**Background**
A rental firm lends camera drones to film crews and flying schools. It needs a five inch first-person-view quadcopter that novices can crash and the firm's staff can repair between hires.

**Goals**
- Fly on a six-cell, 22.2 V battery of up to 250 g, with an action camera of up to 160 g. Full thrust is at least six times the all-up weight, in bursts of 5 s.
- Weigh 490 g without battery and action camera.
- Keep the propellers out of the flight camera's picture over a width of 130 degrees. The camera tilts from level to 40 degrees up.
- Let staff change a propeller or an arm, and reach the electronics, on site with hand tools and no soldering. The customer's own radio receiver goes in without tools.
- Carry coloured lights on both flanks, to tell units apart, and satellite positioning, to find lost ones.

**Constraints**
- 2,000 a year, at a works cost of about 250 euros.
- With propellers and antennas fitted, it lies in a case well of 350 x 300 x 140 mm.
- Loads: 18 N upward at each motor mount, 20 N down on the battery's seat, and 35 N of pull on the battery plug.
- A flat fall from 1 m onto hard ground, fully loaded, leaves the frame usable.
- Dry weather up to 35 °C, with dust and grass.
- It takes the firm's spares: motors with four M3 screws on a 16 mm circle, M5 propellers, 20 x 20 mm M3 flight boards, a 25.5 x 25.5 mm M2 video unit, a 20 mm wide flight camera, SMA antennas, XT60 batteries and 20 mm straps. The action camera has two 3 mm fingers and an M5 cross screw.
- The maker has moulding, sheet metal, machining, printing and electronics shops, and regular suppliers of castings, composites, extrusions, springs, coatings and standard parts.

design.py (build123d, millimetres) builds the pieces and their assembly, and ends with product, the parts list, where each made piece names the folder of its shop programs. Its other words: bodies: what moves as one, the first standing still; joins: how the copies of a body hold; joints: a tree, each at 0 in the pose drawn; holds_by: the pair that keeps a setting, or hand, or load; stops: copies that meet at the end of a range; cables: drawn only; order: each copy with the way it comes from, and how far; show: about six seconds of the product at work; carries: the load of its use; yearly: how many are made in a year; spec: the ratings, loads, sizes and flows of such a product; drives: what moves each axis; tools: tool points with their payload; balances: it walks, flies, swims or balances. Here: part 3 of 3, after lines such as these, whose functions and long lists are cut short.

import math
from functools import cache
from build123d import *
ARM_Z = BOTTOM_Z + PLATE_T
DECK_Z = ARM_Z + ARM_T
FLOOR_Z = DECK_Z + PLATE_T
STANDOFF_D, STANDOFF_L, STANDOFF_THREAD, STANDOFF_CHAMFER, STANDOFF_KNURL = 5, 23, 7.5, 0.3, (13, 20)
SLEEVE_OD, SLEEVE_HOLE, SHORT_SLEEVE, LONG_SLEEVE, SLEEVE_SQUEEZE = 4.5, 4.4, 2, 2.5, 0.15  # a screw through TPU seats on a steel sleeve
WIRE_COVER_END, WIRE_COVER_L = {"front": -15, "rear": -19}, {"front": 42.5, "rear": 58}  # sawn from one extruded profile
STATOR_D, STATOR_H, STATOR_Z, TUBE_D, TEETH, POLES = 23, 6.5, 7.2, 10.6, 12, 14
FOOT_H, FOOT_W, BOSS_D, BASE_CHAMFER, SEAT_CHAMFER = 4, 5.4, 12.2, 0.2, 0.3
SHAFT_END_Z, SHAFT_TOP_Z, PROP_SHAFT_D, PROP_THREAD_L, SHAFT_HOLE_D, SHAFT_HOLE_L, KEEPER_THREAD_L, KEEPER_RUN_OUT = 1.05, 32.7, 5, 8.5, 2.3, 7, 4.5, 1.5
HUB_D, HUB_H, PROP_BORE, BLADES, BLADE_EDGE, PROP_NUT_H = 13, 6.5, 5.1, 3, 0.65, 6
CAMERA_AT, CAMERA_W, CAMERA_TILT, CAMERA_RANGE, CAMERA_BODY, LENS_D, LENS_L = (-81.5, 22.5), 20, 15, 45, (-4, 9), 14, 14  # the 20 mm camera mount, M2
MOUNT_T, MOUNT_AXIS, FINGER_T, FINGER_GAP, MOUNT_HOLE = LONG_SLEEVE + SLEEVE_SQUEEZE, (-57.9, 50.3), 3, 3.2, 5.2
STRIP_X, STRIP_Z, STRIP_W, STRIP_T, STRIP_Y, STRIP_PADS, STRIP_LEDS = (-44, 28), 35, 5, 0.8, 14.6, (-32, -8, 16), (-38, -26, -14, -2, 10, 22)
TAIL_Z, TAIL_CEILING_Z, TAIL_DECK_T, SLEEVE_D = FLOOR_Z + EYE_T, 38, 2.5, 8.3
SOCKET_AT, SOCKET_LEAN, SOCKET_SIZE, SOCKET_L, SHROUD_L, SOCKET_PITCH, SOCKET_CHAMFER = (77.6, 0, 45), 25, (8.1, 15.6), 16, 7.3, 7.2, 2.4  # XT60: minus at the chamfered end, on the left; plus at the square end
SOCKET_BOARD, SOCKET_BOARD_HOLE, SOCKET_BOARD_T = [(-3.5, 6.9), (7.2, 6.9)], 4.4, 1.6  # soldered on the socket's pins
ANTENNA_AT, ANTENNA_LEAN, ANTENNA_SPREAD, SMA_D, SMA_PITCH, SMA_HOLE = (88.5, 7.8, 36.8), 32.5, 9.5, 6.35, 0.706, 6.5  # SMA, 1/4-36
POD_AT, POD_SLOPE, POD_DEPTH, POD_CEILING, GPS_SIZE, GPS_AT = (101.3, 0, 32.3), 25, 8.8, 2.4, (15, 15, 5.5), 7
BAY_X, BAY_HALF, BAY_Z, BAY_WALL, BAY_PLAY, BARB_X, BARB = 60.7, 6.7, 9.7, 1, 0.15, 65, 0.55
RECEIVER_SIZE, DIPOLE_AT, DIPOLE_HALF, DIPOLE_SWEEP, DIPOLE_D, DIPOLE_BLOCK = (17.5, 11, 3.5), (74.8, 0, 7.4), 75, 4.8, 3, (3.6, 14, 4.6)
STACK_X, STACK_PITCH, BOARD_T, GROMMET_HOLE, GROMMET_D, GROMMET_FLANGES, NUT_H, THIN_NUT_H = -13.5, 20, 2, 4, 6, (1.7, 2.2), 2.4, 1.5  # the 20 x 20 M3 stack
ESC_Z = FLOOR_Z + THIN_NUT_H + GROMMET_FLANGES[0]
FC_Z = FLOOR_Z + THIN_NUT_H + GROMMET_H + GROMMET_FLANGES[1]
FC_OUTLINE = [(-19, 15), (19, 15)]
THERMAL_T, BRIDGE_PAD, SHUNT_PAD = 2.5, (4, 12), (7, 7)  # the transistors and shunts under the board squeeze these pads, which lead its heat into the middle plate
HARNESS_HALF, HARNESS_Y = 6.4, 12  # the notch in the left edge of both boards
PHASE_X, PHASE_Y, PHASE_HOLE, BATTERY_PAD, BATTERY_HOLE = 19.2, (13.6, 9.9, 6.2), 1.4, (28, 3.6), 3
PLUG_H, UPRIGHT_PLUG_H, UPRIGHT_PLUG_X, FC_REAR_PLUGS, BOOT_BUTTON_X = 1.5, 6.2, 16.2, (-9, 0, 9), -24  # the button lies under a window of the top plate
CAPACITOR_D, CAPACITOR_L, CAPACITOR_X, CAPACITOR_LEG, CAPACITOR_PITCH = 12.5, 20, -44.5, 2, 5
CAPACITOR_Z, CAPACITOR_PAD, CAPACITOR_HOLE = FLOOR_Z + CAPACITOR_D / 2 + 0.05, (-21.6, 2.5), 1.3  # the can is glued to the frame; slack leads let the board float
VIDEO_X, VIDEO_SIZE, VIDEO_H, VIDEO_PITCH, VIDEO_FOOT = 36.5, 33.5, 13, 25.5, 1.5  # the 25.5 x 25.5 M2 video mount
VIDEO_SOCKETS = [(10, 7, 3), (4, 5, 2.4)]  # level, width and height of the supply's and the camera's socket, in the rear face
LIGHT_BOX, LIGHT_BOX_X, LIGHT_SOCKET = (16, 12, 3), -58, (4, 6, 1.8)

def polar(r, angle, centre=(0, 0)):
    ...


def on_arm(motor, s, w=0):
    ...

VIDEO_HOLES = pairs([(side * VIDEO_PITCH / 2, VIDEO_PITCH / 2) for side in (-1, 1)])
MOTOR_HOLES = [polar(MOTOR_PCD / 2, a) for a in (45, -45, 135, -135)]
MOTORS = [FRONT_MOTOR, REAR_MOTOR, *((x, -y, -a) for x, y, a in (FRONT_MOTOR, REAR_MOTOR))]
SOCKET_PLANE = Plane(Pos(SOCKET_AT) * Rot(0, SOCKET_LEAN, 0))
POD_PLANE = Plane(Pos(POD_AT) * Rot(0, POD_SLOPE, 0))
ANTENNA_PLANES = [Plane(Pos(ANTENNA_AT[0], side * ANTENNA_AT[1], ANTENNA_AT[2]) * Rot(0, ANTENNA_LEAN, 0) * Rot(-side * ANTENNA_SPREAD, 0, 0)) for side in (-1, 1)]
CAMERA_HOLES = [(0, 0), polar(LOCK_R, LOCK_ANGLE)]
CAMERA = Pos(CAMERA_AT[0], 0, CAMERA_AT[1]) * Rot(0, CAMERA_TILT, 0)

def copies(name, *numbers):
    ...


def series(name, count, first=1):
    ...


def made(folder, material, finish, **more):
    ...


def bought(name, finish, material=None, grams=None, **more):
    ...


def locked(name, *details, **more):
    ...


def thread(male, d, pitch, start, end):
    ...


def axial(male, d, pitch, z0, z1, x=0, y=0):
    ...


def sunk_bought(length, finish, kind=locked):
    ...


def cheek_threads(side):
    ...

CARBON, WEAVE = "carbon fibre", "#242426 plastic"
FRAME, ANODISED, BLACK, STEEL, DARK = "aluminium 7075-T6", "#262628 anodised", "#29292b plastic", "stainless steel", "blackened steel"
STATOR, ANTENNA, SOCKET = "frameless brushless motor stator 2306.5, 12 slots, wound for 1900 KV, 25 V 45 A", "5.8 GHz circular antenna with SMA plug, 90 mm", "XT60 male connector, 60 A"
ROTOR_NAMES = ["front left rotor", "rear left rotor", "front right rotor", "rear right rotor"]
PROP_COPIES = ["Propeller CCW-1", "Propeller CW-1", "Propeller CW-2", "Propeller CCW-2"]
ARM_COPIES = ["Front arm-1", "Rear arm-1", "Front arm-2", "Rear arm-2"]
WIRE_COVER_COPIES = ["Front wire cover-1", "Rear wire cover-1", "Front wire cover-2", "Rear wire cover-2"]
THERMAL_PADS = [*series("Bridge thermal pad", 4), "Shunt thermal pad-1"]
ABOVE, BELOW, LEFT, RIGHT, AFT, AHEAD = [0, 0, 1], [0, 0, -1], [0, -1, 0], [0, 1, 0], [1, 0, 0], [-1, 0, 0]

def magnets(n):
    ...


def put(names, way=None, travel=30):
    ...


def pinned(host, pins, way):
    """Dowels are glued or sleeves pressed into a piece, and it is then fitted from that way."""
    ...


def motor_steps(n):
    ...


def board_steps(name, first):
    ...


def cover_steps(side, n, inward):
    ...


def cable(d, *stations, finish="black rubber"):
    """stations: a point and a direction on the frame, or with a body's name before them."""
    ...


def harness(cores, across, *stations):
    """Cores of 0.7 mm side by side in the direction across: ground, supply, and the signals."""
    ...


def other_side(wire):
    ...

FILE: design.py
def motor_lead(k, phase):
    """One of the three leads of a left motor: from the winding, under the wire cover and the flare, to its pad."""
    motor, w, lay = MOTORS[k], (1.85, -1.85)[k] * (1 - phase), DECK_Z + 1
    inward = polar(-1, motor[2])
    along = lambda s, w, z, rise=0: ((*on_arm(motor, s, w), z), (*inward, rise))
    start, length = (size[("front", "rear")[k]] for size in (WIRE_COVER_END, WIRE_COVER_L))
    pad = (STACK_X + (-PHASE_X, PHASE_X)[k], -PHASE_Y[2 - phase], ESC_Z + BOARD_T + 0.9)
    x = pad[0] + (1.9, -1.9)[k] * (2 - phase)
    if k:
        climb = [along(-85, 3.3 + w, FLOOR_Z + 1.5, 0.1), ((x + 3.2, -19.6 + w * 0.6, 21.5), (-0.7, 0.55, 0.5)), ((x + 0.3, -15.3, BOARD_TOP + 1.5), (-0.2, 1, 0.3))]
    else:
        climb = [((x - 0.3, -28.3, FLOOR_Z + 1.2), (0.2, 1, 0.15)), ((x + 0.3, -21, 21.1), (0, 1, 0.7)), ((x, -15.3, BOARD_TOP + 1.5), (0, 1, 0.4))]
    return cable(1.8, along(-8, w, DECK_Z + 5.2, -1), along(start, w, lay), along(start - length + 1, w, lay + 0.7), *climb, (pad, ((pad[0] - x) / 4, 1, -0.25)))


def over_video(side):
    """The way of the receiver's or the satellite module's harness: from its upright plug, inside the standoff and over the video unit."""
    return [((STACK_X + UPRIGHT_PLUG_X, FC_REAR_PLUGS[1 + side], UPRIGHT_PLUG_Z), ABOVE), ((5.5, side * 8, 37.5), (1, -side * 0.4, 0)), ((12, side * 7, 35.3), (1, 0, -0.35)),
            ((24, side * 7.5, 33.2), AFT), ((52, side * 7.2, 33), AFT), ((57.5, side * 7, 28), (0.35, -side * 0.2, -1)), ((63, side * 5.2, 23.4), (1, -side * 0.3, -0.3))]


BOARD_TOP, FC_PLUG_Z, FC_END = ESC_Z + BOARD_T, FC_Z + BOARD_T + PLUG_H, FC_OUTLINE[1][0]
VIDEO_BACK, RECEIVER_TOP = VIDEO_X + VIDEO_SIZE / 2, BAY_Z + BAY_WALL + RECEIVER_SIZE[2]
MOTOR_LEADS = [motor_lead(k, phase) for k in range(2) for phase in range(3)]
BATTERY_X, UPRIGHT_PLUG_Z, ALONG_SOCKET = STACK_X + BATTERY_PAD[0], FC_Z + BOARD_T + UPRIGHT_PLUG_H, SOCKET_PLANE.x_dir
BATTERY_LEAD = cable(3.5, *(((BATTERY_X, -BATTERY_PAD[1], z), ABOVE) for z in (BOARD_TOP + 0.5, 26)), ((BATTERY_X + 10.5, -BATTERY_PAD[1], 36.5), AFT), ((50, -BATTERY_PAD[1], 35), (1, 0, -0.15)),
                     *(((SOCKET_PLANE * Pos(u, -SOCKET_PITCH / 2, -SOCKET_L - SOCKET_BOARD_T - 1.9)).position, ALONG_SOCKET) for u in (-7, -2.1)))
CAPACITOR_LEAD = cable(1.4, ((CAPACITOR_X + CAPACITOR_LEG, -CAPACITOR_PITCH / 2, CAPACITOR_Z), (1, 0, 0.6)), ((-38.5, -CAPACITOR_PAD[1], 25.8), AFT),
                       ((STACK_X + CAPACITOR_PAD[0], -CAPACITOR_PAD[1], BOARD_TOP + 0.3), BELOW))
COAX_TAIL = cable(1.4, ((VIDEO_BACK, -4.5, 20.5), AFT), ((72, -4.5, 20.5), AFT), (ANTENNA_PLANES[0].offset(-TAIL_DECK_T - 6).origin, ANTENNA_PLANES[0].z_dir))
# A strip's lead plugs into the flank of the light controller; its fold lets the cover come 30 mm away.
STRIP_LEAD = harness(3, (0.7, 0.7, 0), ((LIGHT_BOX_X, -LIGHT_BOX[1] / 2, ARM_Z + LIGHT_BOX[2] / 2), LEFT), ((-60, -12.3, 16), (-0.3, 0, 1)), ((-62, -12.3, 25), ABOVE), ((-58.5, -12.3, 29), AFT),
                     ((-55, -12.3, 24), BELOW), ((-51.5, -12.3, 19.5), AFT), ((-48, -12.3, 25), ABOVE), ((-47.5, -12.4, 31.5), ABOVE), ((STRIP_X[0] + 0.5, STRIP_T + 1 - STRIP_Y, STRIP_Z), AFT))
# The receiver's lead lies in a fold inside the tail, which lets the bay slide out of the skid and come 30 mm away.
RECEIVER_LEAD = harness(4, RIGHT, *over_video(-1), ((69, -2.2, 22.8), (1, 0.2, 0)), ((76, -1.5, 23.2), (1, 0, 0.15)), ((88, -1, 28), AFT), ((91, -1, 25), BELOW), ((88, -1.5, 22), AHEAD),
                        ((79, -2.4, 21.6), AHEAD), ((74.5, -2.4, 17), BELOW), ((74.5, -2.4, RECEIVER_TOP), BELOW))

product = {
    "name": "Five inch deadcat FPV quadcopter",
    "yearly": 2000,
    "balances": True,
    "pieces": {
        "Middle plate": made("middle_plate", FRAME, ANODISED),
        "Bottom plate": made("bottom_plate", CARBON, WEAVE),
        "Top plate": made("top_plate", CARBON, WEAVE),
        "Front arm": made("front_arm", CARBON, WEAVE),
        "Rear arm": made("rear_arm", CARBON, WEAVE),
        "Battery pad": made("battery_pad", "rubber EPDM", "#323234 plastic"),
        "Standoff": bought("knurled round aluminium standoff M3 x 23, 5 across", ANODISED, "aluminium",
                           threads=[axial(False, 3, 0.5, 0, STANDOFF_THREAD), axial(False, 3, 0.5, STANDOFF_L, STANDOFF_L - STANDOFF_THREAD)]),
        "Arm guard": made("arm_guard", "TPU", BLACK),
        "Front wire cover": made("front_wire_cover", "PC", "#3a3634 plastic"),
        "Rear wire cover": made("rear_wire_cover", "PC", "#3a3634 plastic"),
        "Motor base": made("motor_base", "aluminium 7075-T6", "aluminium", threads=[axial(False, 3, 0.5, 0, FOOT_H, x, y) for x, y in MOTOR_HOLES]),
        "Motor bell": made("motor_bell", "aluminium 7075-T6", "aluminium"),
        "Flux ring": made("flux_ring", "mild steel S235", "zinc steel"),
        "Motor shaft": made("motor_shaft", "alloy steel 42CrMo4", "steel",
                            threads=[axial(True, 5, 0.8, SHAFT_TOP_Z, SHAFT_TOP_Z - PROP_THREAD_L), axial(False, 2, 0.4, SHAFT_END_Z, SHAFT_END_Z + KEEPER_THREAD_L)]),
        "Propeller CCW": made("propeller_ccw", "PC", "#969493 plastic"),
        "Propeller CW": made("propeller_cw", "PC", "#969493 plastic"),
        "Left cheek": made("left_cheek", "aluminium 7075-T6", "aluminium", threads=cheek_threads(-1)),
        "Right cheek": made("right_cheek", "aluminium 7075-T6", "aluminium", threads=cheek_threads(1)),
        "Left camera insert": made("left_insert", "TPU", BLACK),
        "Right camera insert": made("right_insert", "TPU", BLACK),
        "Nose brow": made("nose_brow", "TPU", BLACK),
        "Action camera mount": made("action_mount", "TPU", BLACK),
        "Left cover": made("left_cover", "ABS", BLACK),
        "Right cover": made("right_cover", "ABS", BLACK),
        "Left light guide": made("left_light_guide", "PC", "white plastic"),
        "Right light guide": made("right_light_guide", "PC", "white plastic"),
        "Tail": made("tail", "TPU", BLACK),
        "Satellite pod": made("satellite_pod", "TPU", BLACK),
        "Skid": made("skid", "TPU", BLACK),
        "Receiver bay": made("receiver_bay", "PP", BLACK),
        "Speed controller": made("speed_controller", "FR4", "black plastic"),
        "Flight controller": made("flight_controller", "FR4", "black plastic"),
        "Socket board": made("socket_board", "FR4", "black plastic"),
        "Light strip": made("light_strip", "FR4", "white plastic"),
        "Stator core": bought(STATOR, "#2f6b4a paint", "steel", 8.5),
        "Stator winding": bought(STATOR, "copper", "copper", 5.5),
        "Magnet": bought("N52H arc magnet 7 x 4.4 x 1", "nickel", "neodymium", 0.22),
        "Balancing putty": bought("two-part epoxy balancing putty", "#2a62b8 plastic", "epoxy", 0.01),
        "Bearing outer ring": {"bought": "BEARING 684"},
        "Bearing inner ring": {"bought": "BEARING 684"},
        "O-ring": {"bought": "ORING 4x1"},
        "Shaft washer": bought("wide washer M2, 2.2 x 6 x 0.5", STEEL, "steel"),
        "Shaft screw": locked("ISO4762 M2x4", DARK),
        "Propeller nut": bought("low flanged nylon-insert lock nut M5, 6 high", DARK, "steel", 1.8, threads=[axial(False, 5, 0.8, 0, PROP_NUT_H)]),
        "Press nut": bought("knurled broaching press nut M3, 4.2 hole", DARK, "steel", threads=[axial(False, 3, 0.5, 1.5, -1.5)]),
        "Arm dowel": bought("ISO2338 2.5x10", STEEL),
        **{f"{name} sleeve": bought(f"spacer sleeve 3.2 x 4.5 x {length}", STEEL, "steel") for name, length in (("Guard", SHORT_SLEEVE), ("Nose", SHORT_SLEEVE), ("Mount", LONG_SLEEVE), ("Skid", LONG_SLEEVE))},
        "Outer arm screw": locked("ISO7380 M3x12", DARK),
        "Inner arm screw": locked("ISO7380 M3x16", DARK),
        "Guard screw": locked("ISO7380 M3x12", DARK),
        "Motor screw": locked("ISO7380 M3x10", DARK),
        "Cheek screw": locked("ISO7380 M3x6", DARK),
        "Skid screw": locked("ISO7380 M3x10", DARK),
        "Mount screw": locked("ISO7380 M3x10", STEEL),
        "Mount nut": bought("ISO4035 M5", DARK),
        "Top screw": sunk_bought(8, STEEL),
        "Nose screw": locked("ISO7380 M3x10", STEEL),
        "Stack screw": sunk_bought(22, DARK, bought),
        "Stack nut": {"bought": "ISO4035 M3"},
        "Stack lock nut": bought("ISO10511 M3", DARK),
        "Camera screw": locked("flanged button head socket screw M2x6", DARK, "steel", threads=[axial(True, 2, 0.4, 0, -6)]),
        "Video screw": locked("ISO4762 M2x6", DARK),
        "Pod screw": bought("ISO4762 M2x5 with nylon patch", DARK),  # it passes through ABS, which a locking adhesive would crack
        "Pod insert": {"bought": "INSERT M2x3"},
        "Grommet": bought("M3 silicone damping grommet for a 4 mm board hole", "black rubber", "silicone", 0.12),
        **{f"{name} thermal pad": bought(f"soft self-adhesive thermal pad 6 W/mK, {a} x {b} x {THERMAL_T}", "grey rubber", "silicone", 0.4) for name, (a, b) in (("Bridge", BRIDGE_PAD), ("Shunt", SHUNT_PAD))},
        "Camera": bought("digital FPV camera, 20 mm, fed by its video unit", "#2e2e30 paint", "aluminium", 14,
                         threads=[thread(False, 2, 0.4, (x, side * CAMERA_W / 2, z), (x, side * (CAMERA_W / 2 - 4), z)) for side in (-1, 1) for x, z in CAMERA_HOLES]),

        "Video unit": bought("digital video transmitter 5.8 GHz, 9 V 10 W, finned case", "#1e1e20 paint", "aluminium", 22, threads=[axial(False, 2, 0.4, 0, 5, x, y) for x, y in VIDEO_HOLES]),
        "Capacitor": bought("low-ESR electrolytic capacitor 1000 uF 35 V, 12.5 x 20", "black plastic", "aluminium", 4),
        "Light controller": bought("Bluetooth RGB light controller module 5 V", "#1c3f7a plastic", "FR4", 1.2),
        "Battery socket": bought(SOCKET, "black plastic", "PA6", 1.6),
        "Socket pin": bought(SOCKET, "gold", "brass", 1.4),
        "Socket dowel": bought("ISO2338 2.5x24", STEEL),
        "Antenna jack": bought("SMA bulkhead jack with coaxial tail", "gold", "brass", 3, threads=[axial(True, SMA_D, SMA_PITCH, -TAIL_DECK_T, 8.5)]),
        "Jack nut": bought("SMA panel nut 1/4-36 with washer", "gold", "brass", 0.5, threads=[axial(False, SMA_D, SMA_PITCH, 0, 2.3)]),
        "Antenna plug": bought(ANTENNA, "gold", "brass", 2.5, threads=[axial(False, SMA_D, SMA_PITCH, 3.8, 8.5)]),
        "Antenna stem": bought(ANTENNA, "black plastic", "copper", 3),
        "Antenna cap": bought(ANTENNA, "#46484c plastic", "PC", 2.5),
        "Satellite module": bought("GNSS module with ceramic patch 15 x 15, 5 V", "#c9b99a paint", "ceramic", 4),
        "Receiver": bought("915 MHz radio control receiver in heat-shrink sleeve, 5 V", "#1f5a34 plastic", "FR4", 1),
        "Receiver antenna": bought("915 MHz T antenna, 150 mm", "black plastic", "copper", 3.5),
    },
    "bodies": {
        "frame": ["Middle plate-1"],
        **{name: [*(f"{piece}-{n}" for piece in ("Motor bell", "Flux ring", "Motor shaft", "Balancing putty", "O-ring", "Shaft washer", "Shaft screw", "Propeller nut")), PROP_COPIES[n - 1],
                  *copies("Bearing inner ring", 2 * n - 1, 2 * n), *magnets(n)] for n, name in enumerate(ROTOR_NAMES, 1)},
        "camera": ["Camera-1", *series("Camera screw", 4)],
    },
    "joins": [
        *([f"Press nut-{n}", "Middle plate-1", "press"] for n in range(1, 5)),
        *(join for n in range(1, 5) for join in (
            [f"Stator core-{n}", f"Motor base-{n}", "glue"], [f"Flux ring-{n}", f"Motor bell-{n}", "press"], [f"Motor shaft-{n}", f"Motor bell-{n}", "press"],
            *([f"Bearing outer ring-{k}", f"Motor base-{n}", "press"] for k in (2 * n - 1, 2 * n)),
            *([magnet, f"Flux ring-{n}", "glue"] for magnet in magnets(n)), [f"Balancing putty-{n}", f"Flux ring-{n}", "glue"], [WIRE_COVER_COPIES[n - 1], ARM_COPIES[n - 1], "glue"],
            *(join for k in (2 * n - 1, 2 * n) for join in ([f"Arm dowel-{k}", ARM_COPIES[n - 1], "glue"], [f"Guard sleeve-{k}", f"Arm guard-{n}", "press"])))),
        *([f"{name} sleeve-{n}", host, "press"] for name, host in (("Nose", "Action camera mount-1"), ("Mount", "Action camera mount-1"), ("Skid", "Skid-1")) for n in (1, 2)),
        *([f"{side} cover-1", f"Standoff-{n}", "snap"] for side, first in (("Left", 1), ("Right", 2)) for n in range(first, 7, 2)),
        ["Battery pad-1", "Top plate-1", "glue"],
        ["Left light guide-1", "Left cover-1", "glue"], ["Right light guide-1", "Right cover-1", "glue"],
        ["Light strip-1", "Left light guide-1", "glue"], ["Light strip-2", "Right light guide-1", "glue"],
        ["Light controller-1", "Bottom plate-1", "glue"], ["Capacitor-1", "Middle plate-1", "glue"], *([pad, "Middle plate-1", "glue"] for pad in THERMAL_PADS),
        ["Battery socket-1", "Tail-1", "press"], ["Socket dowel-1", "Tail-1", "press"], ["Socket dowel-2", "Tail-1", "press"],
        ["Socket board-1", "Socket pin-1", "solder"], ["Socket board-1", "Socket pin-2", "solder"],
        ["Satellite module-1", "Satellite pod-1", "snap"],
        ["Pod insert-1", "Satellite pod-1", "press"], ["Pod insert-2", "Satellite pod-1", "press"],  # knurled, and set hot
        ["Receiver bay-1", "Skid-1", "snap"], ["Mount nut-1", "Action camera mount-1", "snap"], ["Receiver antenna-1", "Receiver bay-1", "snap"],
    ],
    "joints": [
        *({"name": name, "type": "hinge", "on": "frame", "moves": name, "at": [x, y, DECK_Z + STATOR_Z], "axis": ABOVE} for name, (x, y, _) in zip(ROTOR_NAMES, MOTORS)),
        {"name": "camera tilt", "type": "hinge", "on": "frame", "moves": "camera", "at": [CAMERA_AT[0], 0, CAMERA_AT[1]], "axis": RIGHT,
         "range": [-CAMERA_TILT, CAMERA_RANGE - CAMERA_TILT], "holds_by": ["Camera screw-2", "Left camera insert-1"]},
    ],
    "stops": [{"joint": "camera tilt", "at": at, "between": ["Camera screw-2", "Left camera insert-1"]} for at in (-CAMERA_TILT, CAMERA_RANGE - CAMERA_TILT)],
    # 1900 KV gives 5 mN m an ampere: 24 A steady, 45 A at most, and 30,000 rpm at that load.
    # A propeller lifts 229 g at 11,500 rpm, which is the hover with battery and action camera, and 1,700 g at 31,500 rpm and 0.19 N m.
    "drives": [{"joint": name, "by": [f"Stator core-{n}", f"Flux ring-{n}"], "rated": 0.12, "peak": 0.22, "speed": 180000, "brake": False} for n, name in enumerate(ROTOR_NAMES, 1)],
    "tools": [{"on": "Action camera mount-1", "at": [MOUNT_AXIS[0], 0, MOUNT_AXIS[1]], "payload_kg": 0.16}],
    # Battery, six cells, 22.2 V and 25.2 V when full: XT60 socket, two 14 AWG leads, speed controller with its 1000 uF capacitor and 26 V suppressor.
    # It gives 9 A in the hover, 64 A at rated torque (24 A a motor, switched on for two thirds of the time; a pack lasts 70 s so) and 180 A in bursts of 5 s.
    # Motors, 24 A steady, 45 A peak each: a bridge of six 40 V, 1.8 milliohm transistors and three 20 AWG leads each; position is read from the idle phase.
    # The four bridges lose 12 W when hot at rated torque: 25 K over the middle plate, through the thermal pads; a burst adds 20 K, and the controllers throttle back at 140 C.
    # Flight controller, 22.2 V, 1.5 A: the eight-wire harness, which also carries four motor signals and the current reading.
    # 9 V, 1.1 A from the flight controller: video unit, and through it the camera; two coaxial tails to the antennas.
    # 5 V, 1.2 A from the flight controller: receiver, satellite module, light controller with both strips, and the 3.3 V of processor, gyro and barometer.
    # Stop: the arming switch on the radio, or the loss of its link, cuts all four bridges; pulling the battery plug isolates them.
    # There is no fuse, as on all such craft: the flight controller reads the battery's volts and amperes, warns the pilot at 3.5 V a cell, and holds the current to 60 A after 5 s.
    "cables": [
        *MOTOR_LEADS, *map(other_side, MOTOR_LEADS),
        BATTERY_LEAD, {**other_side(BATTERY_LEAD), "finish": "red rubber"},
        COAX_TAIL, other_side(COAX_TAIL), *STRIP_LEAD, *map(other_side, STRIP_LEAD),
        CAPACITOR_LEAD, {**other_side(CAPACITOR_LEAD), "finish": "red rubber"},
        *harness(8, AFT, ((STACK_X, -HARNESS_Y, BOARD_TOP + PLUG_H), LEFT), ((STACK_X, -15.6, FC_Z - 0.3), ABOVE), ((STACK_X, -HARNESS_Y, FC_PLUG_Z), RIGHT)),
        *harness(4, RIGHT, ((STACK_X + FC_END, FC_REAR_PLUGS[1], FC_PLUG_Z), AFT), ((19, 0, 32.7), AFT), ((55.5, 0, 32.7), AFT), ((58.1, 0, 30.1), BELOW),
                 ((55.5, 0, FLOOR_Z + VIDEO_SOCKETS[0][0]), AHEAD), ((VIDEO_BACK, 0, FLOOR_Z + VIDEO_SOCKETS[0][0]), AHEAD)),
        *RECEIVER_LEAD,
        *harness(4, RIGHT, *over_video(1), ((80, 0, 20), (1, -0.1, -0.2)), ((94, 0, 18.2), AFT), ((POD_PLANE * Pos(GPS_AT - 2, 0, -POD_CEILING - GPS_SIZE[2] - 1.2)).position, (1, 0, 0.3))),
        *harness(3, RIGHT, ((STACK_X - FC_END, 0, FC_PLUG_Z), AHEAD), ((-63, 0, 31.4), AHEAD), ((-66.5, 0, 27.5), BELOW), ((-66, 0, 18), BELOW), ((LIGHT_BOX_X - 6, 0, ARM_Z + LIGHT_BOX[2]), BELOW)),
        cable(2, ("camera", (CAMERA * Pos(CAMERA_BODY[1], 6.5, 0)).position, (CAMERA * Pos(1, 0, 0)).position - CAMERA.position), ((-62, 8.2, 21.5), (1, 0, 0.5)), ((-50, 6.5, 32), (1, -0.15, 0.5)),
              ((-35, 3, 34.6), (1, -0.15, 0)), ((-10, 0, 34.6), AFT), ((56, 0, 34.5), AFT), ((62.5, 0, 28), BELOW), ((56, 0, FLOOR_Z + VIDEO_SOCKETS[1][0]), AHEAD),
              ((VIDEO_BACK, 0, FLOOR_Z + VIDEO_SOCKETS[1][0]), AHEAD)),
        cable(1.2, ((DIPOLE_AT[0] + DIPOLE_BLOCK[0] / 2, 0, 6), (1, -0.5, 0)), ((82.5, -5, 6.6), (1, -0.4, 0.25)), ((87.6, -7, 12.5), ABOVE), ((83, -4.5, 18.5), (-1, 0.5, 0)),
              ((78, 2, RECEIVER_TOP), BELOW)),
    ],
    "order": [
        put("Middle plate-1"), put(series("Press nut", 4), ABOVE, 10), put(series("Stack screw", 4), BELOW), put(series("Stack nut", 4), ABOVE),
        put("Video unit-1", ABOVE), put(series("Video screw", 4), BELOW, 12),
        *(step for n, name in enumerate(ARM_COPIES, 1) for step in pinned(name, copies("Arm dowel", 2 * n - 1, 2 * n), BELOW)),
        {"group": "belly", "steps": [put("Bottom plate-1"), put("Light controller-1", ABOVE, 10)]}, put("@belly", BELOW, 15), put(series("Outer arm screw", 4), BELOW, 20),
        put(series("Standoff", 4), ABOVE), put(series("Inner arm screw", 4), BELOW, 20),
        *pinned("Skid-1", series("Skid sleeve", 2), BELOW), put(series("Standoff", 2, 5), ABOVE), put(series("Skid screw", 2), BELOW, 15),
        *(step for n in range(1, 5) for step in motor_steps(n)),
        put(THERMAL_PADS, ABOVE), *board_steps("Speed controller", 1), put("Capacitor-1", ABOVE), *board_steps("Flight controller", 5), put(series("Stack lock nut", 4), ABOVE, 15), put(WIRE_COVER_COPIES, ABOVE, 15),
        {"group": "right cage", "steps": [put("Right cheek-1"), put("Right camera insert-1", LEFT, 12)]},
        {"group": "left cage", "steps": [put("Left cheek-1"), put("Left camera insert-1", RIGHT, 12)]},
        {"group": "cage", "steps": [put("Camera-1"), put("@right cage", RIGHT, 15), put(copies("Camera screw", 3, 4), RIGHT, 12), put("Nose brow-1", LEFT, 30),
                                    put("@left cage", LEFT, 15), put(copies("Camera screw", 1, 2), LEFT, 12)]},
        put("@cage", AHEAD, 40), put(series("Cheek screw", 2), BELOW, 12),
        {"group": "tail", "steps": [put("Tail-1"), *(step for n, plane in enumerate(ANTENNA_PLANES, 1) for step in (put(f"Antenna jack-{n}", -plane.z_dir, 12), put(f"Jack nut-{n}", plane.z_dir, 12))),
                                    put(["Battery socket-1", *series("Socket pin", 2)], SOCKET_PLANE.z_dir, 25), put("Socket board-1", -SOCKET_PLANE.z_dir, 20),
                                    put(series("Socket dowel", 2), RIGHT, 30)]}, put("@tail", ABOVE, 35),
        {"group": "receiver", "steps": [put("Receiver bay-1"), put("Receiver-1", ABOVE, 12)]}, put("@receiver", AFT, 25), put("Receiver antenna-1", BELOW, 10),
        put("Top plate-1", ABOVE, 20), put(series("Top screw", 4), ABOVE, 15), put("Battery pad-1", ABOVE, 10),
        *pinned("Action camera mount-1", series("Nose sleeve", 2) + series("Mount sleeve", 2), ABOVE), put(series("Nose screw", 2) + series("Mount screw", 2), ABOVE, 20),
        put("Mount nut-1", LEFT, 10),
        *cover_steps("Left", 1, RIGHT), *cover_steps("Right", 2, LEFT),
        {"group": "pod", "steps": [put("Satellite pod-1"), put("Pod insert-1", LEFT, 8), put("Pod insert-2", RIGHT, 8), put("Satellite module-1", -POD_PLANE.z_dir, 15)]},
        put("@pod", AFT, 20), put("Pod screw-1", LEFT, 10), put("Pod screw-2", RIGHT, 10),
        *(put([f"Antenna {part}-{n}" for part in ("plug", "stem", "cap")], plane.z_dir, 15) for n, plane in enumerate(ANTENNA_PLANES, 1)),
        put(PROP_COPIES, ABOVE, 20), put(series("Propeller nut", 4), ABOVE, 12),
    ],
    "show": [{"move": {"camera tilt": CAMERA_RANGE - CAMERA_TILT}, "seconds": 0.8}, {"move": {"camera tilt": -CAMERA_TILT}, "seconds": 0.8}, {"move": {"camera tilt": 5}, "seconds": 0.6}, {"light": True, "seconds": 0.4},
             {"move": dict(zip(ROTOR_NAMES, (360, -360, -360, 360))), "seconds": 1.2}, {"move": dict(zip(ROTOR_NAMES, (2880, -2880, -2880, 2880))), "seconds": 2.5, "steady": True}],
    "carries": [{"on": ["Battery pad-1"], "newtons": 2.5}],
    "spec": {"grams": 490, "volts": 22.2, "mates": [["Front arm-1", "PCD 16"], ["Rear arm-1", "PCD 16"], ["Middle plate-1", "holes 20"], ["Middle plate-1", "holes 25.5"]],
             "loads": [*({"on": f"Motor base-{n}", "newtons": 18, "way": ABOVE} for n in (1, 2)), {"on": "Battery pad-1", "newtons": 20, "way": BELOW},
                       {"on": "Battery socket-1", "newtons": 35, "way": list(SOCKET_PLANE.z_dir)}]},
}
